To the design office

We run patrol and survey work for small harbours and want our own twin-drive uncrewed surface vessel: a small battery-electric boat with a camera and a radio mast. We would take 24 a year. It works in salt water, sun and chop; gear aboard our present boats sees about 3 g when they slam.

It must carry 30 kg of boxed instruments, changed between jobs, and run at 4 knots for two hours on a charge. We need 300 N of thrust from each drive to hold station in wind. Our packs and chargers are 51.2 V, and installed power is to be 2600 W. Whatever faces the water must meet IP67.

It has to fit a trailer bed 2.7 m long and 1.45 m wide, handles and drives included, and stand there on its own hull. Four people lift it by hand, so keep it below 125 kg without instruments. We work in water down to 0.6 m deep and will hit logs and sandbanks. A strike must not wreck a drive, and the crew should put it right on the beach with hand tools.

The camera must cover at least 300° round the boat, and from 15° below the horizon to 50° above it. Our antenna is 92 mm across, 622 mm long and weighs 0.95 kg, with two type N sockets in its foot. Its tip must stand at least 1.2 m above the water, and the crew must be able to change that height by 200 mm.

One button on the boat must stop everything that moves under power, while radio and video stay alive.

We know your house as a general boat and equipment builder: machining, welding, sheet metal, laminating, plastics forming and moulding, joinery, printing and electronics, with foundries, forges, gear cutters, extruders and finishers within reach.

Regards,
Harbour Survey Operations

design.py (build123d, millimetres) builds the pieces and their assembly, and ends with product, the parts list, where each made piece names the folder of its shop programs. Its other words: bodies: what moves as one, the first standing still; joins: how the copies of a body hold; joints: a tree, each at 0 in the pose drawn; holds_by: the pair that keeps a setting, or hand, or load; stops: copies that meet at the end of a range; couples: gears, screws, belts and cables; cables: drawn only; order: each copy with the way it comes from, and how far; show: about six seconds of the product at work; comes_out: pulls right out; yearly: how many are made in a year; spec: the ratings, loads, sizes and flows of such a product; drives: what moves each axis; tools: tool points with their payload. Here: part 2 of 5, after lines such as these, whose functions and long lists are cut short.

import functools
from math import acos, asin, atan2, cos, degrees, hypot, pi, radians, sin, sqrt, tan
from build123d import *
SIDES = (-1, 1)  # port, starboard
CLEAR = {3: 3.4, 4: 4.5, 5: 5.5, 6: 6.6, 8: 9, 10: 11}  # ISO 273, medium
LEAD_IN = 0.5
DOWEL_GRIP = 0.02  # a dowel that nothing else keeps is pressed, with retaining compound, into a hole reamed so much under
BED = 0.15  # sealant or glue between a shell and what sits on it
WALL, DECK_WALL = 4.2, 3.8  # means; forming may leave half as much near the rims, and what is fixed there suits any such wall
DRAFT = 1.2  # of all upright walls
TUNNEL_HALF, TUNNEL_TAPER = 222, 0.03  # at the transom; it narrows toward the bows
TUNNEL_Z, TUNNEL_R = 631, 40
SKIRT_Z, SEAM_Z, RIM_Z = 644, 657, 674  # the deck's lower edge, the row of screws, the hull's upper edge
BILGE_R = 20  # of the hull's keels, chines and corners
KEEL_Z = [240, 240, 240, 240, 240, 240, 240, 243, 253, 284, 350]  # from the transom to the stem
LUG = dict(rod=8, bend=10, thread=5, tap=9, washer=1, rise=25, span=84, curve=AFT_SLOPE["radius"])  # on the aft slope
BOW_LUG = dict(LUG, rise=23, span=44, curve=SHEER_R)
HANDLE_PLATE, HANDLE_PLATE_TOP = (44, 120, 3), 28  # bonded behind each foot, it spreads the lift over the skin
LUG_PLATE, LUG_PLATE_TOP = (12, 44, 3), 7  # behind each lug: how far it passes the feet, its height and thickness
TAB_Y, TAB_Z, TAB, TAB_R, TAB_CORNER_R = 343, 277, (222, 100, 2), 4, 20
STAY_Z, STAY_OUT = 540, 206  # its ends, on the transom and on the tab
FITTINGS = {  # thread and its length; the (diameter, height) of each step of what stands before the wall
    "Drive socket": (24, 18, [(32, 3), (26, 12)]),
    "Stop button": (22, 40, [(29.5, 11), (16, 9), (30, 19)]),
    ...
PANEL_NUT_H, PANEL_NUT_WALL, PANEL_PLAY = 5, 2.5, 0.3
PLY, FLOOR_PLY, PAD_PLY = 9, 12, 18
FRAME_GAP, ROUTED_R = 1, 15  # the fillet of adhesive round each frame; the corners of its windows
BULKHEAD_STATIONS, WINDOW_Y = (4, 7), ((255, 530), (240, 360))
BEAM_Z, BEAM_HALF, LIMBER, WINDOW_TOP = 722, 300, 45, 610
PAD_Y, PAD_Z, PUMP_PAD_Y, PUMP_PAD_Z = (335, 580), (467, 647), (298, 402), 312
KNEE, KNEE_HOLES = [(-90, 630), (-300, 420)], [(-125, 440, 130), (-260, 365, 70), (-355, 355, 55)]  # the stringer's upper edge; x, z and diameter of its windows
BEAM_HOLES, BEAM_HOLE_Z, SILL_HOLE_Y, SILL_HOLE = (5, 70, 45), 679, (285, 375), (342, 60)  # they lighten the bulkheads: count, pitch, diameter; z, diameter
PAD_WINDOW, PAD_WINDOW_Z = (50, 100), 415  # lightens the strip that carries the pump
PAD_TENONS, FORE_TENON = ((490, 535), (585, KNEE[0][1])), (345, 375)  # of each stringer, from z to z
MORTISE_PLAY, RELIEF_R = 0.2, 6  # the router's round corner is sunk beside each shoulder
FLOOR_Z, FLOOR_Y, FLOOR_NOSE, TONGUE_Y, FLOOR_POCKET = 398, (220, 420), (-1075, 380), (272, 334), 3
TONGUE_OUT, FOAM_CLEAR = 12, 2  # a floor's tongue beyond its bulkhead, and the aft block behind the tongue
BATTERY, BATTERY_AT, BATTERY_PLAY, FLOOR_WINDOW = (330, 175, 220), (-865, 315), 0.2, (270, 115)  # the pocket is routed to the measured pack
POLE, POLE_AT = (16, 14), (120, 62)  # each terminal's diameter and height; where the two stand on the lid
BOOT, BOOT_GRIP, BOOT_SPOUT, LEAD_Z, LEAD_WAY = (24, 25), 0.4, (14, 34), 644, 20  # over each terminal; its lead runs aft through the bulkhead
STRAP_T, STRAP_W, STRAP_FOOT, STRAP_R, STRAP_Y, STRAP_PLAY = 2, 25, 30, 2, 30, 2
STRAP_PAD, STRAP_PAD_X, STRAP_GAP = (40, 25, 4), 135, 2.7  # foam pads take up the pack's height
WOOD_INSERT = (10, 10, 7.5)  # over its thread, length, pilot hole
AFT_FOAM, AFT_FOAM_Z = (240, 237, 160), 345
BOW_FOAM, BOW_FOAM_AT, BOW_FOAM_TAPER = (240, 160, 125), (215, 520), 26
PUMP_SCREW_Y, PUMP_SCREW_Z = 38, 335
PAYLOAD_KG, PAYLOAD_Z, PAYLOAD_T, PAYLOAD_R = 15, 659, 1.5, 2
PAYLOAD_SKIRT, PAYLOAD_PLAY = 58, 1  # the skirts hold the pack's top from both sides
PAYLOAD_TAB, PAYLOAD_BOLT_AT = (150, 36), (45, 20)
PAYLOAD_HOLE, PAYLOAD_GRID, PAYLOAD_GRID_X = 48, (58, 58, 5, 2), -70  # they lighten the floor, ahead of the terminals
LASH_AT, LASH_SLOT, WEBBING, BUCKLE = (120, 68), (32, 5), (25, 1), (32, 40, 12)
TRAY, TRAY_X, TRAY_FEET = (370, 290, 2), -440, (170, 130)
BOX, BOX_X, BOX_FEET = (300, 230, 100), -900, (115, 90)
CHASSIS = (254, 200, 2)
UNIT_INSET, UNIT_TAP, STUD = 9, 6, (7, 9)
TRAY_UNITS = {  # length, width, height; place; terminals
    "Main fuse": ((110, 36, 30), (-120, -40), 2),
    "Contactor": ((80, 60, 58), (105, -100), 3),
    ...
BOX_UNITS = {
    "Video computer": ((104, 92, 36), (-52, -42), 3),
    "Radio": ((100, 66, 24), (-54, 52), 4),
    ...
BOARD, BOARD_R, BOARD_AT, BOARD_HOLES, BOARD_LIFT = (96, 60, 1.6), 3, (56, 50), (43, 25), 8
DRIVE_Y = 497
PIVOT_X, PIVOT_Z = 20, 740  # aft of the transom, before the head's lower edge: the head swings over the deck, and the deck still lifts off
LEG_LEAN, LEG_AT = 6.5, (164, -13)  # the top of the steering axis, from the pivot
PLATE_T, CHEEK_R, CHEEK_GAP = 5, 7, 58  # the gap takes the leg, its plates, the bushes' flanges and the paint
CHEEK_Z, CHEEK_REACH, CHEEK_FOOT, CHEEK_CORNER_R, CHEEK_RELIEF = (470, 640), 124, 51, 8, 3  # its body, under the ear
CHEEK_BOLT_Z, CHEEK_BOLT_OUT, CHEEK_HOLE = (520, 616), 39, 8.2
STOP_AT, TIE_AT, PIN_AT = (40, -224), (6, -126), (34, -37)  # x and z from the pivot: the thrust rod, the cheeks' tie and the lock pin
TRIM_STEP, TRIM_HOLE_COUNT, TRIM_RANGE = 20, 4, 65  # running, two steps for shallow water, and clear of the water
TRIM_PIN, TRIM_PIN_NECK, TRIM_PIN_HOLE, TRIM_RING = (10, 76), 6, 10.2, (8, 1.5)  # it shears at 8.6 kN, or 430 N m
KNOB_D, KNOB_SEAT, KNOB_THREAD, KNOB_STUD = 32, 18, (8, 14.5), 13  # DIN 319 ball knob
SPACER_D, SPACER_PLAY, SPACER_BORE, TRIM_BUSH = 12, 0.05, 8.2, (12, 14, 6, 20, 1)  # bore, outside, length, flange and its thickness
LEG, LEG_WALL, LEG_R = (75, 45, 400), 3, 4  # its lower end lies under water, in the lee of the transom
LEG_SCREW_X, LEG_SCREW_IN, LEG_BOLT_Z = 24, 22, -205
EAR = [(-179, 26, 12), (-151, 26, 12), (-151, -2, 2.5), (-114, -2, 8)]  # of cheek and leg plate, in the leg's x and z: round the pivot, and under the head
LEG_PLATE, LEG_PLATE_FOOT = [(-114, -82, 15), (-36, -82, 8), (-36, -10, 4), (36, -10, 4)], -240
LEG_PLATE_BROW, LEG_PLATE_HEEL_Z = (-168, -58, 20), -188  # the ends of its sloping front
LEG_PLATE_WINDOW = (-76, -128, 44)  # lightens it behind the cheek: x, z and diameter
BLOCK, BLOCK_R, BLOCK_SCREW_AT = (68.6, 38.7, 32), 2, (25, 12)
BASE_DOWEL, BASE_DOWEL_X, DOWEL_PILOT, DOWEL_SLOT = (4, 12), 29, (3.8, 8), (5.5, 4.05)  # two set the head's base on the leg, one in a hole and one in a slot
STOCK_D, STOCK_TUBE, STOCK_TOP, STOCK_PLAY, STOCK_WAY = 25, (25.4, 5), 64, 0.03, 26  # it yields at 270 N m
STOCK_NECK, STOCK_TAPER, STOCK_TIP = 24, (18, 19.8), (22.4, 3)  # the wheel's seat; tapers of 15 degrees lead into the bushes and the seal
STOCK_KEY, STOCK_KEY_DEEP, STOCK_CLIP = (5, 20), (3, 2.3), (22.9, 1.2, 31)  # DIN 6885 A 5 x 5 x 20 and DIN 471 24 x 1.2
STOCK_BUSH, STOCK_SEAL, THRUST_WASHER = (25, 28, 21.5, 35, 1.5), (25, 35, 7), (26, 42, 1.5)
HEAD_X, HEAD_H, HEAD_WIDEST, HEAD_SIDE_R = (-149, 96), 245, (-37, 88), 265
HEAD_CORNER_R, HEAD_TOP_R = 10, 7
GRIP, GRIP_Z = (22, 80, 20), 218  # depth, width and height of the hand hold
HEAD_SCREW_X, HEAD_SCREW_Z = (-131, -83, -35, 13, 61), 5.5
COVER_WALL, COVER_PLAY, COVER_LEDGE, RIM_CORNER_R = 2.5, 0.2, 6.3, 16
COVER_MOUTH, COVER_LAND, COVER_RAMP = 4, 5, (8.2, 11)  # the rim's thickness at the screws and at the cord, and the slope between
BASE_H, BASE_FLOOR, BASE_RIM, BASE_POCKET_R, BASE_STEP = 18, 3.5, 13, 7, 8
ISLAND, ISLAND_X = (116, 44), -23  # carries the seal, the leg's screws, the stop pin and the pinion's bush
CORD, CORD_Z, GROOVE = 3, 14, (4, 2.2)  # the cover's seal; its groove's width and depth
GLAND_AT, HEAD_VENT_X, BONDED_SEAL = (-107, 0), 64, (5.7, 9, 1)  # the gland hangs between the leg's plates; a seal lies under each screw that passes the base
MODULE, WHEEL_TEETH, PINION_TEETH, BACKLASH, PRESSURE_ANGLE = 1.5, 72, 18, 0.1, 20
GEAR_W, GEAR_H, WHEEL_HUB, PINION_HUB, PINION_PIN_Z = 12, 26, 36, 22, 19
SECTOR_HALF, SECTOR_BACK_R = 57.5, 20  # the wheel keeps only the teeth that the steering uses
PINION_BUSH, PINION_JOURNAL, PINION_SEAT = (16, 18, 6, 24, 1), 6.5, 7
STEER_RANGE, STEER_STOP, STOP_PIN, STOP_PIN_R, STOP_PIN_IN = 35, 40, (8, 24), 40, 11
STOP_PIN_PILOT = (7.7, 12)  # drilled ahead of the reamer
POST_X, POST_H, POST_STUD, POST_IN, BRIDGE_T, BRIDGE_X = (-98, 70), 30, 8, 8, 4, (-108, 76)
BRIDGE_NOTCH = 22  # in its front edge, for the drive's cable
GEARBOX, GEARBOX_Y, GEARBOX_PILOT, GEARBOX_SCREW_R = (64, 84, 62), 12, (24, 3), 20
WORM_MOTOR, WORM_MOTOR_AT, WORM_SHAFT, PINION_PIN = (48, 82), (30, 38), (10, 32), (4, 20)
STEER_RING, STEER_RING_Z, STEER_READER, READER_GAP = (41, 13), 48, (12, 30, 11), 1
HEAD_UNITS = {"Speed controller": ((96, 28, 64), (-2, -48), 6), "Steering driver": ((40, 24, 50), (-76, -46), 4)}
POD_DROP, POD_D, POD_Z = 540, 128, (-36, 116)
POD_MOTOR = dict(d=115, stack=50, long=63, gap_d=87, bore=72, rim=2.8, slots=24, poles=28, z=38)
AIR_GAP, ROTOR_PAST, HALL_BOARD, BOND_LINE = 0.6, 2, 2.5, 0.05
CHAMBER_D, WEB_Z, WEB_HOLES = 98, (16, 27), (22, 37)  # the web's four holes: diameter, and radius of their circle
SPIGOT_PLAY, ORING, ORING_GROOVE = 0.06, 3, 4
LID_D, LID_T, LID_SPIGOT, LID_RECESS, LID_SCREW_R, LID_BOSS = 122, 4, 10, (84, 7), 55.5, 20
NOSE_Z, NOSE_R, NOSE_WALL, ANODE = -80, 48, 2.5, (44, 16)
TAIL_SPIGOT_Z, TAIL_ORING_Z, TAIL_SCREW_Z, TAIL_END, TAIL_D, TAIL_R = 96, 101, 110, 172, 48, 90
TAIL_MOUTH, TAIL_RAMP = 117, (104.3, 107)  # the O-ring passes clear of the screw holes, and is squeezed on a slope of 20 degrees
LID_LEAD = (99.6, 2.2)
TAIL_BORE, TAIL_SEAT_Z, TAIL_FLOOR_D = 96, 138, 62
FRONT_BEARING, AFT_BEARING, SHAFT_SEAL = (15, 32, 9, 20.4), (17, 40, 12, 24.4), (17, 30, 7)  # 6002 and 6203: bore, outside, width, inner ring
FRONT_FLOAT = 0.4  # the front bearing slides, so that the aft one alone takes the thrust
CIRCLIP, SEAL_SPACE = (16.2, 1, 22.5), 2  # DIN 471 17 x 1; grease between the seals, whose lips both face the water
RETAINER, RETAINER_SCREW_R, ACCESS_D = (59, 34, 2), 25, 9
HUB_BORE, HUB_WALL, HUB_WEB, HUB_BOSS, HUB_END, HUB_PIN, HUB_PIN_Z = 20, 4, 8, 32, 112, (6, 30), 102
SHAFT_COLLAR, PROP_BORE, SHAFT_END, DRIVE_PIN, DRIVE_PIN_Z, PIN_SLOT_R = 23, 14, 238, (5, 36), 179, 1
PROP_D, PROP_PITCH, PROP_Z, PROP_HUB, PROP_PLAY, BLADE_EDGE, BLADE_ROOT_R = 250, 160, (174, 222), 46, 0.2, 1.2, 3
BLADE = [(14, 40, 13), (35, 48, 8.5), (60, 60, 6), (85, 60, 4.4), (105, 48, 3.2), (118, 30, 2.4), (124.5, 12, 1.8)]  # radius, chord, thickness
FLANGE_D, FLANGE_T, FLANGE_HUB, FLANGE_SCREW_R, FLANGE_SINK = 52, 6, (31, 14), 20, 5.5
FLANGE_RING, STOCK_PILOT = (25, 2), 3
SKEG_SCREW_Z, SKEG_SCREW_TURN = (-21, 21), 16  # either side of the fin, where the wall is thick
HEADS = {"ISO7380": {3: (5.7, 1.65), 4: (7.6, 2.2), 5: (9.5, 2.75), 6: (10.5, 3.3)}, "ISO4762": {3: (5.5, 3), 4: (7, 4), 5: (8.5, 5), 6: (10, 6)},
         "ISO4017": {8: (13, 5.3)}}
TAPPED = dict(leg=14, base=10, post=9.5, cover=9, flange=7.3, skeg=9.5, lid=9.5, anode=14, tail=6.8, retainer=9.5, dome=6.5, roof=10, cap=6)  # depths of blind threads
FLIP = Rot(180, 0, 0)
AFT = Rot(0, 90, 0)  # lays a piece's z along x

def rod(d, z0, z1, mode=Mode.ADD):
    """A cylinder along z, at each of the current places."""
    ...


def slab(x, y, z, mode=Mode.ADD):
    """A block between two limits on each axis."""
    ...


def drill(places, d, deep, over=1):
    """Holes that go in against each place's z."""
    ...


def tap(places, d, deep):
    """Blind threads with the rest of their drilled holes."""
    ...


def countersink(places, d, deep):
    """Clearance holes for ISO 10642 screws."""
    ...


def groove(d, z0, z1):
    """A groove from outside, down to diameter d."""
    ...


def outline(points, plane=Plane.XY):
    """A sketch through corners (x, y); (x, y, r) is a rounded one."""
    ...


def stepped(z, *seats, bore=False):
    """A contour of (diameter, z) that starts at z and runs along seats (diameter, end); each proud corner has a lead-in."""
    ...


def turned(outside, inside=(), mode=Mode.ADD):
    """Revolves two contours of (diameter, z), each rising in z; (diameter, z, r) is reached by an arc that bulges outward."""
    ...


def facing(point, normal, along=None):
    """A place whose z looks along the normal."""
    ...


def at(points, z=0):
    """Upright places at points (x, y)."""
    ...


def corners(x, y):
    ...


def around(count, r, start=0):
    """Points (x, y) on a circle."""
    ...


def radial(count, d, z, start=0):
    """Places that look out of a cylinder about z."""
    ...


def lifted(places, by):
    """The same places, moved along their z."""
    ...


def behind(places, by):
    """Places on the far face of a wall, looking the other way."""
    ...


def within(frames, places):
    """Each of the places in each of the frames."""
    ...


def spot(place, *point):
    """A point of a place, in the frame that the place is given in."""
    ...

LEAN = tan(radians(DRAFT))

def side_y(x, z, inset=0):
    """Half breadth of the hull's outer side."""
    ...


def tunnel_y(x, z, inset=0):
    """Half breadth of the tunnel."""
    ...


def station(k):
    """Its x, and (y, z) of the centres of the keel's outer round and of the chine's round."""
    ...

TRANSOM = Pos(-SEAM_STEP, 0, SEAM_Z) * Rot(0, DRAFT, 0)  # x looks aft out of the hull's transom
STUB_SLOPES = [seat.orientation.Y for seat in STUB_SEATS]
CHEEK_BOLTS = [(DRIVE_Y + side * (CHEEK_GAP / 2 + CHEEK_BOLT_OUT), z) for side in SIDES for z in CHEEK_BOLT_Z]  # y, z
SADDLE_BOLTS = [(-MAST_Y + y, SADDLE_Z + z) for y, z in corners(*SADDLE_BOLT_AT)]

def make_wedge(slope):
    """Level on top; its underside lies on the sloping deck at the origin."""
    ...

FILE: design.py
def make_fore_wedge():
    return make_wedge(STUB_SLOPES[1])


# ---- Frames, floors and foam

WET_DECK_Z = TUNNEL_Z + WALL + BED
PAD_IN = WALL + BED + PAD_PLY  # from the transom's outside to the pad's inner face
PUMP_Y = sum(PUMP_PAD_Y) / 2
PUMP_SCREWS = [(PUMP_Y + side * PUMP_SCREW_Y, PUMP_SCREW_Z) for side in SIDES]
PAD_HOLES = [(CHEEK_BOLTS, CLEAR[8]), (SADDLE_BOLTS + [(TAB_Y, STAY_Z)], CLEAR[6]), (PUMP_SCREWS, 2.8)]
BULKHEAD_X = [station(k)[0] for k in BULKHEAD_STATIONS]  # their forward faces
STRAP_SPAN = BATTERY[0] / 2 + STRAP_PLAY + STRAP_T  # from the strap's middle to the outside of each leg
STRAP_HOLES = [(side * (STRAP_SPAN + STRAP_FOOT * 0.6), 0) for side in SIDES]
INSERT_HOLES = [(BATTERY_AT[0] + x, BATTERY_AT[1] + side * STRAP_Y) for side in SIDES for x, _ in STRAP_HOLES]


def bottom_z(k, y, gap=FRAME_GAP):
    """The height at which a frame clears the inside of the bottom panel, at station k and half breadth y."""
    _, keel, chine = station(k)
    run = (chine - keel).normalized()
    return keel.Y + (y - keel.X) * run.Y / run.X - (BILGE_R - WALL - gap) / run.X


def mortise(y, tenon, thick):
    """For a stringer's tenon; glue fills its round ends."""
    wide = PLY + MORTISE_PLAY
    with BuildSketch() as slot:
        with Locations((y, sum(tenon) / 2)):
            SlotCenterToCenter(tenon[1] - tenon[0], wide, rotation=90)
    extrude(slot.sketch, thick, mode=Mode.SUBTRACT)


def make_transom_pad():
    """Drawn in y and z; turned over, it fits the other hull."""
    with BuildPart() as pad:
        extrude(outline([(PAD_Y[0], PAD_Z[1], 8), (PAD_Y[1], PAD_Z[1], 8), (PAD_Y[1], PAD_Z[0], 8), (PUMP_PAD_Y[1], PAD_Z[0], ROUTED_R),
                         (PUMP_PAD_Y[1], PUMP_PAD_Z, 8), (PUMP_PAD_Y[0], PUMP_PAD_Z, 8), (PUMP_PAD_Y[0], PAD_Z[0], 8)]), PAD_PLY)
        for points, d in PAD_HOLES:
            drill(at(points, PAD_PLY), d, PAD_PLY)
        for tenon in PAD_TENONS:
            mortise(DRIVE_Y, tenon, PAD_PLY)
        with BuildSketch(Pos(sum(PUMP_PAD_Y) / 2, PAD_WINDOW_Z)):
            RectangleRounded(*PAD_WINDOW, ROUTED_R)
        extrude(amount=PAD_PLY, mode=Mode.SUBTRACT)
    return pad.part


def make_stringer():
    """Drawn in x and z: the knee that leads a drive's thrust from the pad to the bulkhead. Its tenons pass through both."""
    def pad_x(z):
        return spot(TRANSOM, -PAD_IN, 0, 0).X - LEAN * (SEAM_Z - z)

    y, fore, top, reach = DRIVE_Y + PLY / 2, BULKHEAD_X[0] + PLY, KNEE[0][1], PAD_PLY - LEAD_IN
    heel = bottom_z(1, y) + LIMBER / 3
    sole = [(max(station(k)[0], fore), bottom_z(k, y)) for k in range(1, BULKHEAD_STATIONS[0] + 1)]
    with BuildPart() as stringer:
        with BuildSketch():
            add(outline([(pad_x(heel), heel), *sole, (fore, FLOOR_Z), (*KNEE[1], 4 * ROUTED_R), (*KNEE[0], ROUTED_R), (pad_x(top), top)]))
            for x, out, (low, high) in [*[(pad_x, reach, tenon) for tenon in PAD_TENONS], (lambda z: fore, -PLY, FORE_TENON)]:
                add(outline([(x(low) - out, low), (x(low) + out, low), (x(high) + out, high), (x(high) - out, high)]))
                with Locations(*[(x(z), z) for z in (low - RELIEF_R, high + RELIEF_R) if z < top]):
                    Circle(RELIEF_R, mode=Mode.SUBTRACT)
        extrude(amount=PLY)
        for hole in KNEE_HOLES:
            drill(at([hole], PLY), hole[2], PLY)
    return stringer.part


def make_bulkhead(n):
    """Drawn in y and z: a frame in each hull and a beam over the bridge, on which the harness lies. Bilge water passes under its corners."""
    k, inset = BULKHEAD_STATIONS[n], WALL + FRAME_GAP
    x, keel, chine = station(k)
    low, top, side = KEEL_Z[k] + LIMBER, RIM_Z - 4, side_y(x, chine.Y, inset)
    heel = chine.X - (bottom_z(k, chine.X) - low) * (chine.X - keel.X) / (chine.Y - keel.Y)
    half = [(TUNNEL_HALF / 2, WET_DECK_Z), (tunnel_y(x + PLY, WET_DECK_Z, inset), WET_DECK_Z + FRAME_GAP, TUNNEL_R + WALL), (tunnel_y(x + PLY, low, inset), low), (heel, low),
            (side, bottom_z(k, side), BILGE_R), (side_y(x, top, inset), top), (BEAM_HALF, BEAM_Z, 4 * ROUTED_R)]
    with BuildPart() as bulkhead:
        with BuildSketch():
            add(outline(half + [(-p[0], *p[1:]) for p in reversed(half)]))
            with Locations(*[(s * sum(WINDOW_Y[n]) / 2, (FLOOR_Z + WINDOW_TOP) / 2) for s in SIDES]):
                RectangleRounded(WINDOW_Y[n][1] - WINDOW_Y[n][0], WINDOW_TOP - FLOOR_Z, ROUTED_R, mode=Mode.SUBTRACT)
            with Locations((0, BEAM_HOLE_Z)), GridLocations(BEAM_HOLES[1], 0, BEAM_HOLES[0], 1):
                Circle(BEAM_HOLES[2] / 2, mode=Mode.SUBTRACT)
        extrude(amount=PLY)
        drill(at([(s * BATTERY_AT[1] + y, PAYLOAD_Z + PAYLOAD_BOLT_AT[1]) for s in SIDES for y in (-PAYLOAD_BOLT_AT[0], PAYLOAD_BOLT_AT[0])], PLY), CLEAR[5], PLY)
        if n == 0:
            drill(at([(s * BATTERY_AT[1] + y, LEAD_Z) for s in SIDES for y in (-POLE_AT[1], POLE_AT[1])], PLY), LEAD_WAY, PLY)
            for s in SIDES:
                mortise(s * DRIVE_Y, FORE_TENON, PLY)
                drill(at([(s * y, SILL_HOLE[0]) for y in SILL_HOLE_Y], PLY), SILL_HOLE[1], PLY)
    return bulkhead.part


def make_aft_bulkhead():
    return make_bulkhead(0)


def make_fore_bulkhead():
    return make_bulkhead(1)


def make_battery_floor(side):
    """Its tongues lie on the sills of both bulkheads, a shallow pocket keeps the pack from sliding, and a window drains it."""
    aft, fore = BULKHEAD_X[0], BULKHEAD_X[1] + PLY
    relief, tip = RELIEF_R, PLY + TONGUE_OUT
    with BuildPart() as floor:
        with BuildSketch():
            add(outline([(aft, FLOOR_Y[0]), (aft, FLOOR_Y[1]), (FLOOR_NOSE[0], FLOOR_Y[1]), (fore, FLOOR_NOSE[1]), (fore, FLOOR_Y[0])]))
            with Locations(((aft + fore) / 2, sum(TONGUE_Y) / 2)):
                Rectangle(aft - fore + 2 * tip, TONGUE_Y[1] - TONGUE_Y[0])
            with Locations(*[(x, y + s * relief) for x in (aft, fore) for s, y in zip(SIDES, TONGUE_Y)]):
                Circle(relief, mode=Mode.SUBTRACT)
            with Locations(BATTERY_AT):
                RectangleRounded(*FLOOR_WINDOW, ROUTED_R, mode=Mode.SUBTRACT)
        extrude(amount=FLOOR_PLY)
        with BuildSketch(Plane.XY.offset(FLOOR_PLY)):
            with Locations(BATTERY_AT):
                RectangleRounded(BATTERY[0] + 2 * BATTERY_PLAY, BATTERY[1] + 2 * BATTERY_PLAY, 8)
        extrude(amount=-FLOOR_POCKET, mode=Mode.SUBTRACT)
        drill(at(INSERT_HOLES, FLOOR_PLY), WOOD_INSERT[2], FLOOR_PLY)
        if side < 0:
            mirror(about=Plane.XZ, mode=Mode.REPLACE)
    return floor.part


def make_port_floor():
    return make_battery_floor(-1)


def make_starboard_floor():
    return make_battery_floor(1)


STRAP_H = BATTERY[2] - FLOOR_POCKET + STRAP_GAP  # from under its feet to under its crown


def make_battery_strap():
    leg, tip, outer = STRAP_SPAN - STRAP_T, STRAP_SPAN + STRAP_FOOT, STRAP_R + STRAP_T
    upper = [(tip, STRAP_T), (STRAP_SPAN, STRAP_T, STRAP_R), (STRAP_SPAN, STRAP_H + STRAP_T, outer)]
    under = [(leg, STRAP_H, STRAP_R), (leg, 0, outer), (tip, 0)]
    port = [(-p[0], *p[1:]) for p in upper[::-1] + under[::-1]]
    with BuildPart() as strap:
        extrude(outline(upper + port + under, Plane.XZ), STRAP_W / 2, both=True)
        drill(at(STRAP_HOLES, STRAP_T), CLEAR[5], STRAP_T)
    return strap.part


PAYLOAD_X = (BULKHEAD_X[0] + BULKHEAD_X[1] + PLY) / 2
PAYLOAD_HALF = (BULKHEAD_X[0] - PAYLOAD_X - BED, BATTERY[1] / 2 + PAYLOAD_PLAY + PAYLOAD_T)  # over its tabs, and over its skirts
PAYLOAD_BOLTS = [facing((i * (PAYLOAD_HALF[0] - PAYLOAD_T), y, PAYLOAD_BOLT_AT[1]), (-i, 0, 0)) for i, y in corners(1, PAYLOAD_BOLT_AT[0])]


def payload_openings():
    with BuildSketch() as openings:
        with Locations(*corners(*LASH_AT)):
            SlotOverall(*LASH_SLOT)
        with Locations((PAYLOAD_GRID_X, 0)), GridLocations(*PAYLOAD_GRID):
            Circle(PAYLOAD_HOLE / 2)
    return openings.sketch


def make_payload_tray():
    """A floor over a pack and its terminals. Its tabs stand up and are bolted to both bulkheads; its skirts hang down beside the pack."""
    (long, wide), t, outer = PAYLOAD_HALF, PAYLOAD_T, PAYLOAD_R + PAYLOAD_T
    skirt = [(wide, t, outer), (wide, -PAYLOAD_SKIRT), (wide - t, -PAYLOAD_SKIRT), (wide - t, 0, PAYLOAD_R)]
    tab = [(long, 0, outer), (long, PAYLOAD_TAB[1]), (long - t, PAYLOAD_TAB[1]), (long - t, t, PAYLOAD_R)]
    with BuildPart() as tray:
        for half, plane, reach in ((skirt, Plane.YZ, long - outer), (tab, Plane.XZ, PAYLOAD_TAB[0] / 2)):
            extrude(outline(half + [(-p[0], *p[1:]) for p in reversed(half)], plane), reach, both=True)
        extrude(payload_openings(), t, mode=Mode.SUBTRACT)
        drill(PAYLOAD_BOLTS, CLEAR[5], t)
    return tray.part


def make_aft_foam():
    with BuildPart() as foam:
        Box(*AFT_FOAM)
    return foam.part


def make_bow_foam():
    """Its outer end is sawn to the run of the bow."""
    long, wide, high = BOW_FOAM
    taper = long / 2 * tan(radians(BOW_FOAM_TAPER))
    with BuildPart() as foam:
        extrude(outline([(-long / 2, 0), (long / 2, 0), (long / 2, wide + taper), (-long / 2, wide - taper)]), high / 2, both=True)
    return foam.part


# ---- Plates that carry bought units

def unit_screws(size, place=(0, 0), *_):
    """The two screws under a unit, along its longer side."""
    reach = [(max(size[:2]) / 2 - UNIT_INSET) * (k == (size[1] > size[0])) for k in (0, 1)]
    return [(place[0] + side * reach[0], place[1] + side * reach[1]) for side in SIDES]


def screws_under(units):
    return [point for unit in units.values() for point in unit_screws(*unit)]


BOARD_SCREWS = [(BOARD_AT[0] + x, BOARD_AT[1] + y) for x, y in corners(*BOARD_HOLES)]


def make_carrier(size, holes, corner=8):
    with BuildPart() as plate:
        with BuildSketch():
            RectangleRounded(size[0], size[1], corner)
        extrude(amount=size[2])
        for points, d in holes:
            drill(at(points, size[2]), d, size[2])
    return plate.part


def make_handle_plate():
    wide, high, thick = HANDLE_PLATE
    with BuildPart() as plate:
        with BuildSketch():
            with Locations((0, HANDLE_PLATE_TOP - high / 2)):
                RectangleRounded(wide, high, wide / 3)
        extrude(amount=thick)
        drill([Pos(0, 0, thick)], CLEAR[6], thick)
    return plate.part


def make_lug_plate(sizes=LUG):
    past, high, thick = LUG_PLATE
    with BuildPart() as plate:
        with BuildSketch():
            with Locations((0, LUG_PLATE_TOP - high / 2)):
                RectangleRounded(sizes["span"] + 2 * past, high, LUG_PLATE_TOP)
        extrude(amount=thick)
        drill(at([(side * sizes["span"] / 2, 0) for side in SIDES], thick), CLEAR[5], thick)
    return plate.part


def make_bow_plate():
    return make_lug_plate(BOW_LUG)


def make_power_tray():
    return make_carrier(TRAY, [(corners(*TRAY_FEET), CLEAR[6]), (screws_under(TRAY_UNITS), CLEAR[4])])


def make_chassis():
    return make_carrier(CHASSIS, [(corners(*BOX_FEET), CLEAR[6]), (screws_under(BOX_UNITS), CLEAR[4]), (BOARD_SCREWS, CLEAR[3])])


def make_safety_board():
    """The bare board: a watchdog, the fuses and switches of the contactor's coil and of both pumps, and the relay by which the stop button cuts pumps and fan."""
    return make_carrier(BOARD, [(corners(*BOARD_HOLES), 3.2)], BOARD_R)


# ---- Transom bracket and leg

CHEEK_RODS = [(0, 0), STOP_AT, TIE_AT]  # a spacer and a bolt at each
CHEEK_HOLES = [([(PIVOT_X + x, z) for x, z in points], d) for points, d in ((CHEEK_RODS, CHEEK_HOLE), ([PIN_AT], TRIM_PIN_HOLE))]
CHEEK_FOOT_HOLES = [Pos(PLATE_T, z - PIVOT_Z, CHEEK_BOLT_OUT) * AFT for z in CHEEK_BOLT_Z]
CHEEK_LOW, CHEEK_HIGH = (z - PIVOT_Z for z in CHEEK_Z)
CHEEK_ROOT = CHEEK_R + PLATE_T  # where the bend leaves the flat side
LEG_SCREWS = [(side * LEG_SCREW_X, z) for z in (-LEG_SCREW_IN, LEG_BOLT_Z) for side in SIDES]  # x, z
BLOCK_CROSS = [facing((x, y, -LEG_SCREW_IN), (0, y, 0)) for x, y in corners(LEG_SCREW_X, BLOCK[1] / 2)]
BASE_DOWELS = at([(side * BASE_DOWEL_X, 0) for side in SIDES])
PIVOT_AT = (-LEG_AT[0], -LEG_AT[1])


def on_leg(z, sides=SIDES):
    """The places of a row of screws on the leg's sides."""
    return [facing((k * LEG_SCREW_X, side * LEG[1] / 2, z), (0, side, 0)) for side in sides for k in SIDES]


LEG_SIDES = on_leg(-LEG_SCREW_IN) + on_leg(LEG_BOLT_Z) + on_leg(LEG_SCREW_IN - LEG[2])


def on_plate(point, tilt):
    """The point (x, z) of a leg plate that meets a point of the bracket when the leg is tilted up so far."""
    turned_point = Vector(point).rotate(Axis.Z, LEG_LEAN - DRAFT - tilt)
    return PIVOT_AT[0] + turned_point.X, PIVOT_AT[1] + turned_point.Y


TRIM_HOLES = [on_plate(PIN_AT, k * TRIM_STEP) for k in range(TRIM_HOLE_COUNT)]


def cheek_side():
    """The corners of a cheek's flat side, from the top of its bend round to the bottom. The ear starts behind a relief."""
    ear = [(Vector(x, z) - Vector(PIVOT_AT)).rotate(Axis.Z, DRAFT - LEG_LEAN) + Vector(PIVOT_X, 0) for x, z, _ in EAR]
    return [(CHEEK_ROOT + 2 * CHEEK_RELIEF, CHEEK_HIGH, CHEEK_RELIEF), *[(p.X, p.Y, corner[2]) for p, corner in zip(ear, EAR)],
            (ear[-1].X, CHEEK_HIGH, CHEEK_CORNER_R), (CHEEK_REACH, CHEEK_HIGH, CHEEK_CORNER_R), (CHEEK_REACH, CHEEK_LOW, CHEEK_CORNER_R)]


def make_cheek():
    """Its foot lies on the transom at x = 0, and y = 0 is the pivot's height."""
    foot = [(0, CHEEK_FOOT), (0, 0, CHEEK_ROOT), (2 * CHEEK_ROOT, 0), (2 * CHEEK_ROOT, PLATE_T), (PLATE_T, PLATE_T, CHEEK_R), (PLATE_T, CHEEK_FOOT)]
    with BuildPart() as cheek:
        extrude(outline([(CHEEK_ROOT, CHEEK_HIGH), *cheek_side(), (CHEEK_ROOT, CHEEK_LOW)]), PLATE_T)
        extrude(outline(foot, Plane.XZ.offset(-CHEEK_HIGH)), CHEEK_HIGH - CHEEK_LOW)
        fillet(cheek.edges().filter_by(Axis.X).group_by(Axis.Z)[-1], CHEEK_CORNER_R)
        for points, d in CHEEK_HOLES:
            drill(at(points, PLATE_T), d, PLATE_T)
        drill(CHEEK_FOOT_HOLES, CLEAR[8], PLATE_T)
    return cheek.part


def make_opposite_cheek():
    with BuildPart() as cheek:
        add(make_cheek())
        mirror(about=Plane.XZ, mode=Mode.REPLACE)
    return cheek.part


def make_leg_plate():
    """Drawn in the leg's x and z. Its heel bears on the thrust rod; the last of the pin's holes is a notch, by which the raised drive rests on the pin."""
    heel = on_plate(STOP_AT, 0)[0] + SPACER_D / 2
    with BuildPart() as plate:
        extrude(outline([*EAR, *LEG_PLATE, (LEG_PLATE[-1][0], LEG_PLATE_FOOT, LEG_R), (heel, LEG_PLATE_FOOT, CHEEK_CORNER_R),
                         (heel, LEG_PLATE_HEEL_Z, LEG_PLATE_BROW[2]), LEG_PLATE_BROW]), PLATE_T)
        for points, d in (([PIVOT_AT], TRIM_BUSH[1]), (TRIM_HOLES, TRIM_PIN_HOLE), (LEG_SCREWS, CLEAR[6]), ([LEG_PLATE_WINDOW], LEG_PLATE_WINDOW[2])):
            drill(at(points, PLATE_T), d, PLATE_T)
    return plate.part


TRIM_RING_Z = (-CHEEK_GAP - 2 * PLATE_T - TRIM_RING[1], TRIM_RING[1])
SHEAR_PIN = stepped(-TRIM_PIN[1], (TRIM_PIN[0], TRIM_PIN_NECK), (KNOB_THREAD[0], TRIM_PIN_NECK + KNOB_STUD))
SHEAR_PIN_GROOVES = [*[(TRIM_RING[0], z - 0.7 * TRIM_RING[1], z + 0.7 * TRIM_RING[1]) for z in TRIM_RING_Z], (6.2, TRIM_PIN_NECK, TRIM_PIN_NECK + 2.5)]  # O-rings; the thread's relief


def make_trim_pin():
    """Holds the leg down against the thrust astern, or up, and shears when the pod strikes. The outer cheek's face is z = 0; an O-ring beside each cheek keeps it in."""
    with BuildPart() as pin:
        turned(SHEAR_PIN)
        for sizes in SHEAR_PIN_GROOVES:
            groove(*sizes)
    return pin.part


SPACER = stepped(0, (SPACER_D - SPACER_PLAY, CHEEK_GAP)), stepped(0, (SPACER_BORE, CHEEK_GAP), bore=True)


def make_spacer():
    with BuildPart() as spacer:
        turned(*SPACER)
    return spacer.part


def make_leg():
    with BuildPart() as leg:
        with BuildSketch():
            RectangleRounded(LEG[0], LEG[1], LEG_R)
            offset(amount=-LEG_WALL, mode=Mode.SUBTRACT)
        extrude(amount=-LEG[2])
        drill(LEG_SIDES, CLEAR[6], LEG_WALL + 1)
    return leg.part


def make_leg_block():
    """One in each end of the leg, with a bush for the stock; its outer face is z = 0."""
    with BuildPart() as block:
        with BuildSketch():
            RectangleRounded(BLOCK[0], BLOCK[1], BLOCK_R)
            Circle(STOCK_BUSH[1] / 2, mode=Mode.SUBTRACT)
        extrude(amount=-BLOCK[2])
        chamfer(block.edges().group_by(Axis.Z)[-1] + block.faces().sort_by(Axis.Z)[0].outer_wire().edges(), LEAD_IN)
        tap(BLOCK_CROSS, 6, TAPPED["leg"])
        tap(at(corners(*BLOCK_SCREW_AT)), 5, TAPPED["base"])
        drill(BASE_DOWELS, BASE_DOWEL[0] - DOWEL_GRIP, BASE_DOWEL[1] / 2)
        drill(BASE_DOWELS, *DOWEL_PILOT)
    return block.part


# ---- Drive head

def head_plan(inset=0, corner=None):
    """The head seen from above: flat ends and bulged sides."""
    with BuildSketch() as plan:
        with Locations((sum(HEAD_X) / 2, 0)):
            Rectangle(HEAD_X[1] - HEAD_X[0] - 2 * inset, 2 * HEAD_WIDEST[1] + 2)
        for side in SIDES:
            with Locations((HEAD_WIDEST[0], side * (HEAD_WIDEST[1] - HEAD_SIDE_R))):
                Circle(HEAD_SIDE_R - inset, mode=Mode.INTERSECT)
        fillet(plan.vertices(), corner or HEAD_CORNER_R - inset)
    return plan.sketch


def on_head(side, x, z):
    """A place on the cover's bulged side."""
    turn = asin((x - HEAD_WIDEST[0]) / HEAD_SIDE_R)
    return facing((x, side * (HEAD_WIDEST[1] - HEAD_SIDE_R * (1 - cos(turn))), z), (sin(turn), side * cos(turn), 0))


def rim_plan(inset):
    """The same, with the wider corners that the cord runs round."""
    return head_plan(inset, RIM_CORNER_R - inset)


BASE_IN, STEP_IN = COVER_LAND + COVER_PLAY, COVER_MOUTH + COVER_PLAY
COVER_SCREWS = [*[on_head(side, x, HEAD_SCREW_Z) for side in SIDES for x in HEAD_SCREW_X],
                *[facing((x, 0, HEAD_SCREW_Z), (side, 0, 0)) for side, x in zip(SIDES, HEAD_X)]]
POSTS = [tuple(spot(on_head(side, x, 0), 0, 0, -BASE_IN - POST_IN))[:2] for side in SIDES for x in POST_X]
BASE_SCREW_ROOM, BASE_SCREW_Z = HEADS["ISO4762"][5][0] + 1, BASE_H - HEADS["ISO4762"][5][1] - BONDED_SEAL[2] - LEAD_IN
SEAL_SEAT = STOCK_BUSH[4] + STOCK_SEAL[2] + 0.5  # the upper bush's flange is the base's pilot, and the seal lies above it
GEAR_Z = BASE_H + THRUST_WASHER[2]
STOP_PINS, HEAD_VENT = [Pos(-STOP_PIN_R, 0, BASE_H)], (HEAD_VENT_X, 0)
PINION_X = -MODULE * (WHEEL_TEETH + PINION_TEETH) / 2
BRIDGE_Z = BASE_H + POST_H
GEARBOX_SCREWS = [(PINION_X + x, y) for x, y in around(3, GEARBOX_SCREW_R, 90)]
BRIDGE_UNITS = {**HEAD_UNITS, "Steering reader": (STEER_READER, (STEER_RING[0] / 2 + READER_GAP + STEER_READER[0] / 2, 0), 1)}


def base_pocket():
    """All but the rim and the island."""
    with BuildSketch() as pocket:
        add(head_plan(BASE_IN + BASE_RIM, BASE_POCKET_R))
        with Locations((ISLAND_X, 0)):
            RectangleRounded(*ISLAND, BASE_POCKET_R, mode=Mode.SUBTRACT)
    return pocket.sketch


def dowel_slot():
    """The aft dowel only clocks the base."""
    with BuildSketch() as slot:
        with Locations(BASE_DOWELS[1]):
            SlotOverall(*DOWEL_SLOT)
    return slot.sketch

def make_head_base():
    """The cover's screws draw its rim onto the lower step, which sets the cord's squeeze. Dowels and the pinion's bush set the gears' distance."""
    with BuildPart() as base:
        extrude(rim_plan(BASE_IN), BASE_H)
        extrude(rim_plan(STEP_IN), BASE_STEP)
        with BuildSketch(Plane.XY.offset(CORD_Z)):
            add(head_plan())
            add(rim_plan(BASE_IN + GROOVE[1]), mode=Mode.SUBTRACT)
        extrude(amount=GROOVE[0] / 2, both=True, mode=Mode.SUBTRACT)
        rod(STOCK_SEAL[1], 0, SEAL_SEAT, Mode.SUBTRACT)
        drill([Pos(PINION_X, 0, BASE_H)], PINION_BUSH[1], PINION_SEAT)
        chamfer(base.faces().sort_by(Axis.Z)[-1].edges() + base.faces().sort_by(Axis.Z)[0].edges(), LEAD_IN)
        with BuildSketch(Plane.XY.offset(BASE_H)):
            add(base_pocket())
        extrude(amount=BASE_FLOOR - BASE_H, mode=Mode.SUBTRACT)
        rod(STOCK_WAY, 0, BASE_H, Mode.SUBTRACT)
        drill(at(corners(*BLOCK_SCREW_AT), BASE_H), CLEAR[5], BASE_H)
        drill(at(corners(*BLOCK_SCREW_AT), BASE_H), BASE_SCREW_ROOM, BASE_H - BASE_SCREW_Z)
        drill(behind(BASE_DOWELS[:1], 0), BASE_DOWEL[0], BASE_DOWEL[1] / 2 + LEAD_IN)
        drill(behind(BASE_DOWELS[:1], 0), *DOWEL_PILOT)
        extrude(dowel_slot(), BASE_DOWEL[1] / 2 + LEAD_IN, mode=Mode.SUBTRACT)
        drill(STOP_PINS, STOP_PIN[0] - DOWEL_GRIP, STOP_PIN_IN)
        drill(STOP_PINS, *STOP_PIN_PILOT)
        for points, name in (([GLAND_AT], "Cable gland"), ([HEAD_VENT], "Vent")):
            drill(at(points, BASE_FLOOR), FITTINGS[name][0] + PANEL_PLAY, BASE_FLOOR)
        tap(at(POSTS, BASE_H), 5, TAPPED["post"])
        tap(lifted(COVER_SCREWS, -STEP_IN), 4, TAPPED["cover"])
    return base.part


def make_cover_cord():
    with BuildPart() as cord:
        path = rim_plan(BASE_IN + GROOVE[1] - CORD / 2).wire()
        with BuildSketch(Plane(path @ 0, z_dir=path % 0)):
            Circle(CORD / 2)
        sweep(path=path)
    return cord.part


def make_head_cover():
    """Its thick rim slides over the base's cord down to a ledge; the cord clears the screw holes, and a slope squeezes it. The hand hold is a blind pocket."""
    deep, wide, high = GRIP
    with BuildPart() as room:
        extrude(head_plan(COVER_WALL), HEAD_H - COVER_WALL)
        fillet(room.faces().sort_by(Axis.Z)[-1].edges(), HEAD_TOP_R - COVER_WALL)
        split(bisect_by=Plane.XY.offset(BASE_H + COVER_LAND), keep=Keep.TOP)
        for inset, top in ((COVER_LEDGE, BASE_H + COVER_LAND), (COVER_LAND, BASE_H), (COVER_MOUTH, COVER_RAMP[0])):
            extrude(rim_plan(inset), top)
        loft([Pos(0, 0, z) * rim_plan(inset) for inset, z in zip((COVER_MOUTH, COVER_LAND), COVER_RAMP)], ruled=True)
        with BuildSketch(Plane.YZ.offset(HEAD_X[1])):
            with Locations((0, GRIP_Z)):
                RectangleRounded(wide + 2 * COVER_WALL, high + 2 * COVER_WALL, 2 * COVER_WALL)
        extrude(amount=-deep - COVER_WALL, mode=Mode.SUBTRACT)
    with BuildPart() as cover:
        extrude(head_plan(), HEAD_H)
        fillet(cover.faces().sort_by(Axis.Z)[-1].edges(), HEAD_TOP_R)
        add(room, mode=Mode.SUBTRACT)
        chamfer(cover.faces().sort_by(Axis.Z)[0].inner_wires().edges(), 2 * LEAD_IN)
        with BuildSketch(Plane.YZ.offset(HEAD_X[1])):
            with Locations((0, GRIP_Z)):
                RectangleRounded(wide, high, COVER_WALL)
        extrude(amount=-deep, mode=Mode.SUBTRACT)
        drill(COVER_SCREWS, CLEAR[4], STEP_IN + LEAD_IN)
    return cover.part


def make_bridge():
    """Carries the steering motor, both drivers and the encoder's reader. Its screws are tightened once the pinion's journal has centred the motor."""
    with BuildPart() as bridge:
        with BuildSketch():
            add(head_plan(COVER_LEDGE + LEAD_IN))
            with Locations((sum(BRIDGE_X) / 2, 0)):
                Rectangle(BRIDGE_X[1] - BRIDGE_X[0], 2 * HEAD_WIDEST[1], mode=Mode.INTERSECT)
            fillet(vertices(), PLATE_T)
        extrude(amount=BRIDGE_T)
        for points, d in (([(0, 0)], STEER_RING[0] + 2), ([(PINION_X, 0)], GEARBOX_PILOT[0] + 0.2), ([GLAND_AT], BRIDGE_NOTCH),
                          (POSTS + GEARBOX_SCREWS, CLEAR[5]), (screws_under(BRIDGE_UNITS), CLEAR[4])):
            drill(at(points, BRIDGE_T), d, BRIDGE_T)
    return bridge.part


def tooth_gap(teeth):
    """The gap that follows an involute tooth on +x."""
    pitch = MODULE * teeth / 2
    base, tip, root = pitch * cos(radians(PRESSURE_ANGLE)), pitch + MODULE, pitch - 1.25 * MODULE

    def flank(r, side):
        angles = acos(min(base / r, 1)), radians(PRESSURE_ANGLE)
        half = (pi * MODULE / 2 + BACKLASH) / (2 * pitch) - (tan(angles[1]) - angles[1]) + (tan(angles[0]) - angles[0])
        return r * cos(pi / teeth + side * half), r * sin(pi / teeth + side * half)

    start, past = root + 0.4 * MODULE, tip + 0.3 * MODULE
    with BuildSketch() as gap:
        with BuildLine():
            for side in SIDES:
                ThreePointArc(*[flank(r, side) for r in (start, pitch, past)])
            Line(flank(past, -1), flank(past, 1))
            ThreePointArc(flank(start, -1), (root * cos(pi / teeth), root * sin(pi / teeth)), flank(start, 1))
        make_face()
    return gap.sketch


WHEEL = stepped(0, (MODULE * (WHEEL_TEETH + 2), GEAR_W), (WHEEL_HUB, GEAR_H)), stepped(0, (STOCK_NECK, GEAR_H), bore=True)
PINION = (stepped(-PINION_JOURNAL, (PINION_BUSH[0] - STOCK_PLAY, 0), (MODULE * (PINION_TEETH + 2), GEAR_W), (PINION_HUB, GEAR_H)),
          stepped(-PINION_JOURNAL, (WORM_SHAFT[0], GEAR_H), bore=True))
PINION_HOLE = radial(1, PINION_HUB, PINION_PIN_Z)


def stop_slot():
    """The base's pin runs in it; its ends are the steering's hard stops."""
    with BuildSketch() as slot:
        with BuildLine(mode=Mode.PRIVATE):
            path = CenterArc((0, 0), STOP_PIN_R, 180 - STEER_STOP, 2 * STEER_STOP)
        SlotArc(path, STOP_PIN[0] + 1)
    return slot.sketch


def cut_teeth(teeth):
    gap = tooth_gap(teeth)
    with BuildSketch() as gaps:
        with PolarLocations(0, teeth):
            add(gap)
    extrude(gaps.sketch, GEAR_W, mode=Mode.SUBTRACT)


def sector_waste():
    """What is milled off the wheel's blank: all behind two tangents from the ends of its teeth to a round behind the hub."""
    tip = MODULE * (WHEEL_TEETH + 2) / 2
    end, slope = Vector(-tip, 0).rotate(Axis.Z, -SECTOR_HALF), 180 - SECTOR_HALF - degrees(acos(SECTOR_BACK_R / tip))
    run = Vector(0, 1).rotate(Axis.Z, slope)
    far, apex = end + run * tip, (SECTOR_BACK_R / cos(radians(slope)), 0, SECTOR_BACK_R)
    return outline([apex, (far.X, far.Y), (2 * tip, far.Y), (2 * tip, -far.Y), (far.X, -far.Y)])


def make_wheel():
    """A greased sector; a key takes the torque, and the pod hangs on it by a circlip."""
    with BuildPart() as wheel:
        turned(*WHEEL)
        cut_teeth(WHEEL_TEETH)
        extrude(sector_waste(), GEAR_W, mode=Mode.SUBTRACT)
        extrude(stop_slot(), GEAR_W, mode=Mode.SUBTRACT)
        slab((0, STOCK_NECK / 2 + STOCK_KEY_DEEP[1]), (-STOCK_KEY[0] / 2, STOCK_KEY[0] / 2), (0, GEAR_H), Mode.SUBTRACT)
    return wheel.part


def make_pinion():
    """Pinned on the motor's shaft; its journal runs in the head's base."""
    with BuildPart() as pinion:
        turned(*PINION)
        cut_teeth(PINION_TEETH)
        drill(PINION_HOLE, PINION_PIN[0] - DOWEL_GRIP, PINION_HUB + 1)
    return pinion.part


FLANGE_Z = POD_D / 2 - FLANGE_SINK  # above the pod's axis
STOCK_FOOT = FLANGE_Z - POD_DROP - STOCK_PILOT
STOCK_BORE, NECK_D = STOCK_TUBE[0] - 2 * STOCK_TUBE[1], STOCK_NECK - STOCK_PLAY
STOCK = [(STOCK_D - STOCK_PLAY, STOCK_FOOT), (STOCK_D - STOCK_PLAY, STOCK_TAPER[0]), (NECK_D, STOCK_TAPER[1]), (NECK_D, STOCK_TOP - STOCK_TIP[1]), (STOCK_TIP[0], STOCK_TOP)]
CLIP_Z = GEAR_Z + GEAR_H
STOCK_GROOVE = (STOCK_CLIP[0], CLIP_Z, CLIP_Z + STOCK_CLIP[1] + 0.1)
KEY_SEAT = Pos(STOCK_NECK / 2 - STOCK_KEY_DEEP[0], 0, GEAR_Z + GEAR_H / 2) * AFT


def key_plan(place=Pos()):
    with BuildSketch(Plane(place)) as plan:
        SlotOverall(STOCK_KEY[1], STOCK_KEY[0])
    return plan.sketch


def make_stock():
    """The tube that turns the pod; the motor's leads run down its bore. Keyway and groove lie on a neck that is thinner than the seal's track."""
    with BuildPart() as stock:
        turned(STOCK, [(STOCK_BORE, STOCK_FOOT), (STOCK_BORE, STOCK_TOP)])
        groove(*STOCK_GROOVE)
        extrude(key_plan(KEY_SEAT), STOCK_KEY[0], mode=Mode.SUBTRACT)
    return stock.part


# ---- Pod; in its pieces z runs aft and -x is up

ABOVE = Rot(0, -90, 0)  # a frame on the pod's axis whose z looks up
FLANGE_SCREWS = at(around(4, FLANGE_SCREW_R, 45))
FLANGE_SQUEEZED = 0.78 * FLANGE_RING[1]
FLANGE = (stepped(0, (FLANGE_D, FLANGE_T), FLANGE_HUB),
          stepped(0, (FLANGE_RING[0] + 2.8 * FLANGE_RING[1], FLANGE_SQUEEZED), (STOCK_D + BOND_LINE, FLANGE_HUB[1]), bore=True))
POD_BORE = POD_MOTOR["d"] + BOND_LINE
POD_SEAT = ABOVE * Pos(0, 0, FLANGE_Z)
POD_SEAT_STEPS = [(FLANGE_D + 1, 0), (STOCK_D + 0.2, STOCK_PILOT + LEAD_IN), (round(STOCK_BORE), POD_D / 8)]  # spot face, pilot, way for the leads
SKEG_SCREWS = [radial(1, POD_D, z, side * SKEG_SCREW_TURN)[0] for z in SKEG_SCREW_Z for side in SIDES]
LID_SCREWS = [Pos(x, y, POD_Z[0]) * FLIP for x, y in around(6, LID_SCREW_R, 30)]
TAIL_SCREWS = radial(4, POD_D - 0.4, TAIL_SCREW_Z, 45)
TAIL_TAPS = radial(4, TAIL_MOUTH - SPIGOT_PLAY, TAIL_SCREW_Z, 45)
RETAINER_SCREWS = [Pos(x, y, TAIL_SEAT_Z) * FLIP for x, y in around(3, RETAINER_SCREW_R)]
WEB_WINDOWS = at(around(4, WEB_HOLES[1], 45), WEB_Z[1])
FRONT_SEAT_Z, AFT_SEAT_END = WEB_Z[1] - FRONT_BEARING[2], TAIL_SEAT_Z + AFT_BEARING[2]
ROTOR_Z = POD_MOTOR["z"] - ROTOR_PAST, POD_MOTOR["z"] + POD_MOTOR["stack"] + ROTOR_PAST
SEALS_END = TAIL_END - 3
LID_END = POD_Z[0] + LID_SPIGOT
LID_ORING_Z = POD_Z[0] + 0.6 * LID_SPIGOT

POD_BODY = (stepped(POD_Z[0], (POD_D, POD_Z[1])),
            [(LID_LEAD[0], POD_Z[0]),
             *stepped(POD_Z[0] + LID_LEAD[1] - LEAD_IN, (CHAMBER_D, WEB_Z[0]), (FRONT_BEARING[1] - 6, FRONT_SEAT_Z - FRONT_FLOAT), (FRONT_BEARING[1], WEB_Z[1]),
                      (POD_BORE - 1.2 * POD_MOTOR["rim"], POD_MOTOR["z"]), (POD_BORE, TAIL_RAMP[0] + LEAD_IN), bore=True)[1:-1],
             *stepped(TAIL_RAMP[1] - LEAD_IN, (TAIL_MOUTH, POD_Z[1]), bore=True)[1:]])
POD_LID = stepped(NOSE_Z, (LID_BOSS, POD_Z[0] - LID_T), (LID_D, POD_Z[0]), (CHAMBER_D - SPIGOT_PLAY, LID_END))
LID_HOLLOW = [(LID_RECESS[0], LID_END - LID_RECESS[1]), (LID_RECESS[0], LID_END)]
LID_GROOVE = (CHAMBER_D - 5, LID_ORING_Z - ORING_GROOVE / 2, LID_ORING_Z + ORING_GROOVE / 2)
POD_TAIL = ([*stepped(TAIL_SPIGOT_Z, (POD_BORE - SPIGOT_PLAY, TAIL_RAMP[1]), (TAIL_MOUTH - SPIGOT_PLAY, POD_Z[1]), (POD_D, POD_Z[1] + 3))[:-1], (TAIL_D, TAIL_END, TAIL_R)],
            [(TAIL_BORE + 1, TAIL_SPIGOT_Z), (TAIL_BORE, TAIL_SPIGOT_Z + LEAD_IN), (TAIL_BORE, TAIL_SEAT_Z - 8), (TAIL_FLOOR_D + 12, TAIL_SEAT_Z),
             *stepped(TAIL_SEAT_Z, (AFT_BEARING[1], AFT_SEAT_END), (AFT_BEARING[1] - 6, AFT_SEAT_END + 2.5), (SHAFT_SEAL[1], SEALS_END), (SHAFT_SEAL[0] + 5, TAIL_END), bore=True)])
TAIL_GROOVE = (POD_MOTOR["d"] - 5, TAIL_ORING_Z - ORING_GROOVE / 2, TAIL_ORING_Z + ORING_GROOVE / 2)
ROTOR_HUB = (stepped(ROTOR_Z[0], (POD_MOTOR["bore"] - 0.03, ROTOR_Z[1]), (POD_MOTOR["bore"] + 5, ROTOR_Z[1] + 2), (HUB_BOSS, HUB_END)),
             stepped(ROTOR_Z[0], (POD_MOTOR["bore"] - 2 * HUB_WALL, ROTOR_Z[1] + 2 - HUB_WEB), (HUB_BORE, HUB_END), bore=True))
ACCESS_HOLES = at(around(3, RETAINER_SCREW_R), ROTOR_Z[1] + 2)
PROP_SHAFT = stepped(FRONT_SEAT_Z, (FRONT_BEARING[0], WEB_Z[1]), (HUB_BORE - 0.02, HUB_END), (SHAFT_COLLAR, TAIL_SEAT_Z), (AFT_BEARING[0], PROP_Z[0] - 1),
                     (PROP_BORE, PROP_Z[1]), (10, SHAFT_END))
SHAFT_GROOVES = [(CIRCLIP[0], AFT_SEAT_END, AFT_SEAT_END + CIRCLIP[1] + 0.1), (7.8, PROP_Z[1], PROP_Z[1] + 2.5)]  # circlip; the thread's relief


def cross_hole(d, z):
    """The mouth of a hole across a diameter d."""
    return radial(1, d, z, 90)


def make_stock_flange():
    with BuildPart() as flange:
        turned(*FLANGE)
        drill(lifted(FLANGE_SCREWS, FLANGE_T), CLEAR[5], FLANGE_T)
    return flange.part


def make_pod_body():
    """The stator's seat and the front bearing's are bored together; the leads pass the web into the chamber under the stock."""
    with BuildPart() as body:
        turned(*POD_BODY)
        drill(WEB_WINDOWS, WEB_HOLES[0], WEB_Z[1] - WEB_Z[0])
        for d, deep in POD_SEAT_STEPS:
            drill([POD_SEAT], d, deep, over=FLANGE_SINK + 1)
        tap(within([POD_SEAT], FLANGE_SCREWS), 5, TAPPED["flange"])
        tap(SKEG_SCREWS, 5, TAPPED["skeg"])
        tap(LID_SCREWS, 4, TAPPED["lid"])
        countersink(TAIL_SCREWS, 4, (POD_D - TAIL_MOUTH) / 2 + 1)
        drill(TAIL_SCREWS, 2.24 * 4, 0)
    return body.part


def make_pod_lid():
    with BuildPart() as lid:
        turned(POD_LID)
        turned(LID_HOLLOW, mode=Mode.SUBTRACT)
        groove(*LID_GROOVE)
        countersink(lifted(LID_SCREWS, LID_T), 4, LID_T)
        tap([Pos(0, 0, NOSE_Z) * FLIP], 6, TAPPED["anode"])
    return lid.part


def make_nose():
    """A flooded fairing over the lid, held by the anode."""
    outside = [(ANODE[0], NOSE_Z), (POD_D, POD_Z[0], NOSE_R)]
    inside = [(LID_BOSS + 0.5, NOSE_Z), (LID_BOSS + 0.5, NOSE_Z + NOSE_WALL), (ANODE[0], NOSE_Z + NOSE_WALL), (LID_D + 0.5, POD_Z[0] - LID_T, NOSE_R), (LID_D + 0.5, POD_Z[0])]
    with BuildPart() as nose:
        turned(outside, inside)
    return nose.part


def make_pod_tail():
    with BuildPart() as tail:
        turned(*POD_TAIL)
        groove(*TAIL_GROOVE)
        tap(TAIL_TAPS, 4, TAPPED["tail"])
        tap(RETAINER_SCREWS, 4, TAPPED["retainer"])
    return tail.part


def make_flat_ring(size, holes, d):
    with BuildPart() as ring:
        rod(size[0], 0, size[2])
        rod(size[1], 0, size[2], Mode.SUBTRACT)
        drill(at(holes, size[2]), d, size[2])
    return ring.part


def make_retainer():
    return make_flat_ring(RETAINER, around(3, RETAINER_SCREW_R), CLEAR[4])


def make_rotor_hub():
    """The holes in its web let a key reach the retainer's screws."""
    with BuildPart() as hub:
        turned(*ROTOR_HUB)
        drill(ACCESS_HOLES, ACCESS_D, HUB_WEB)
        drill(cross_hole(HUB_BOSS, HUB_PIN_Z), HUB_PIN[0], HUB_BOSS + 1)
    return hub.part


def make_propeller_shaft():
    with BuildPart() as shaft:
        turned(PROP_SHAFT)
        for sizes in SHAFT_GROOVES:
            groove(*sizes)
        drill(cross_hole(HUB_BORE, HUB_PIN_Z), HUB_PIN[0] - DOWEL_GRIP, HUB_BORE + 1)
        drill(cross_hole(PROP_BORE, DRIVE_PIN_Z), DRIVE_PIN[0], PROP_BORE + 1)
    return shaft.part


def blade_section(hand, r, chord, thick):
    """Its plane, and in it the steps from the face's middle to an edge, across that edge, and up the arch of the back."""
    slope = atan2(PROP_PITCH, 2 * pi * max(r, PROP_HUB / 2))
    half, edge, arch = Vector(cos(slope), hand * sin(slope)) * chord / 2, Vector(0, -BLADE_EDGE / cos(slope)), Vector(0, -(thick - BLADE_EDGE) / cos(slope))
    return Plane(origin=(r, 0, sum(PROP_Z) / 2 - arch.Y / 3), x_dir=(0, 1, 0), z_dir=(1, 0, 0)), half, edge, arch


def blade(hand):
    """Of even pitch, along x: a flat face aft and an arched back, so that it also pulls astern. It thickens into the hub."""
    with BuildPart() as solid:
        for sizes in BLADE:
            plane, half, edge, arch = blade_section(hand, *sizes)
            with BuildSketch(plane):
                with BuildLine():
                    Polyline(edge - half, -half, half, half + edge)
                    Bezier(half + edge, edge + 2 * arch, edge - half)
                make_face()
        loft()
    return solid.part


def pin_slot():
    half, reach = DRIVE_PIN[0] / 2 + PROP_PLAY, DRIVE_PIN[1] / 2 + 1
    with BuildPart() as slot:
        slab((-half, half), (-reach, reach), (PROP_Z[0], DRIVE_PIN_Z + DRIVE_PIN[0] / 2))
        fillet(slot.edges().filter_by(Axis.Z) + slot.edges().group_by(Axis.Z)[-1], PIN_SLOT_R)
    return slot.part


def propeller_body(hand):
    """Two blades, blended into a solid hub."""
    one = blade(hand)
    with BuildPart() as body:
        rod(PROP_HUB, *PROP_Z)
        with PolarLocations(0, 2):
            add(one)
        on_hub = body.faces().filter_by(GeomType.CYLINDER).edges()
        fillet([edge for edge in on_hub if edge.geom_type not in (GeomType.CIRCLE, GeomType.LINE)], BLADE_ROOT_R)
    return body.part


def make_propeller(hand):
    """The slot in the hub takes the drive pin."""
    with BuildPart() as propeller:
        add(propeller_body(hand))
        rod(PROP_BORE + PROP_PLAY, *PROP_Z, Mode.SUBTRACT)
        add(pin_slot(), mode=Mode.SUBTRACT)
    return propeller.part


def make_port_propeller():
    return make_propeller(-1)


def make_starboard_propeller():
    return make_propeller(1)
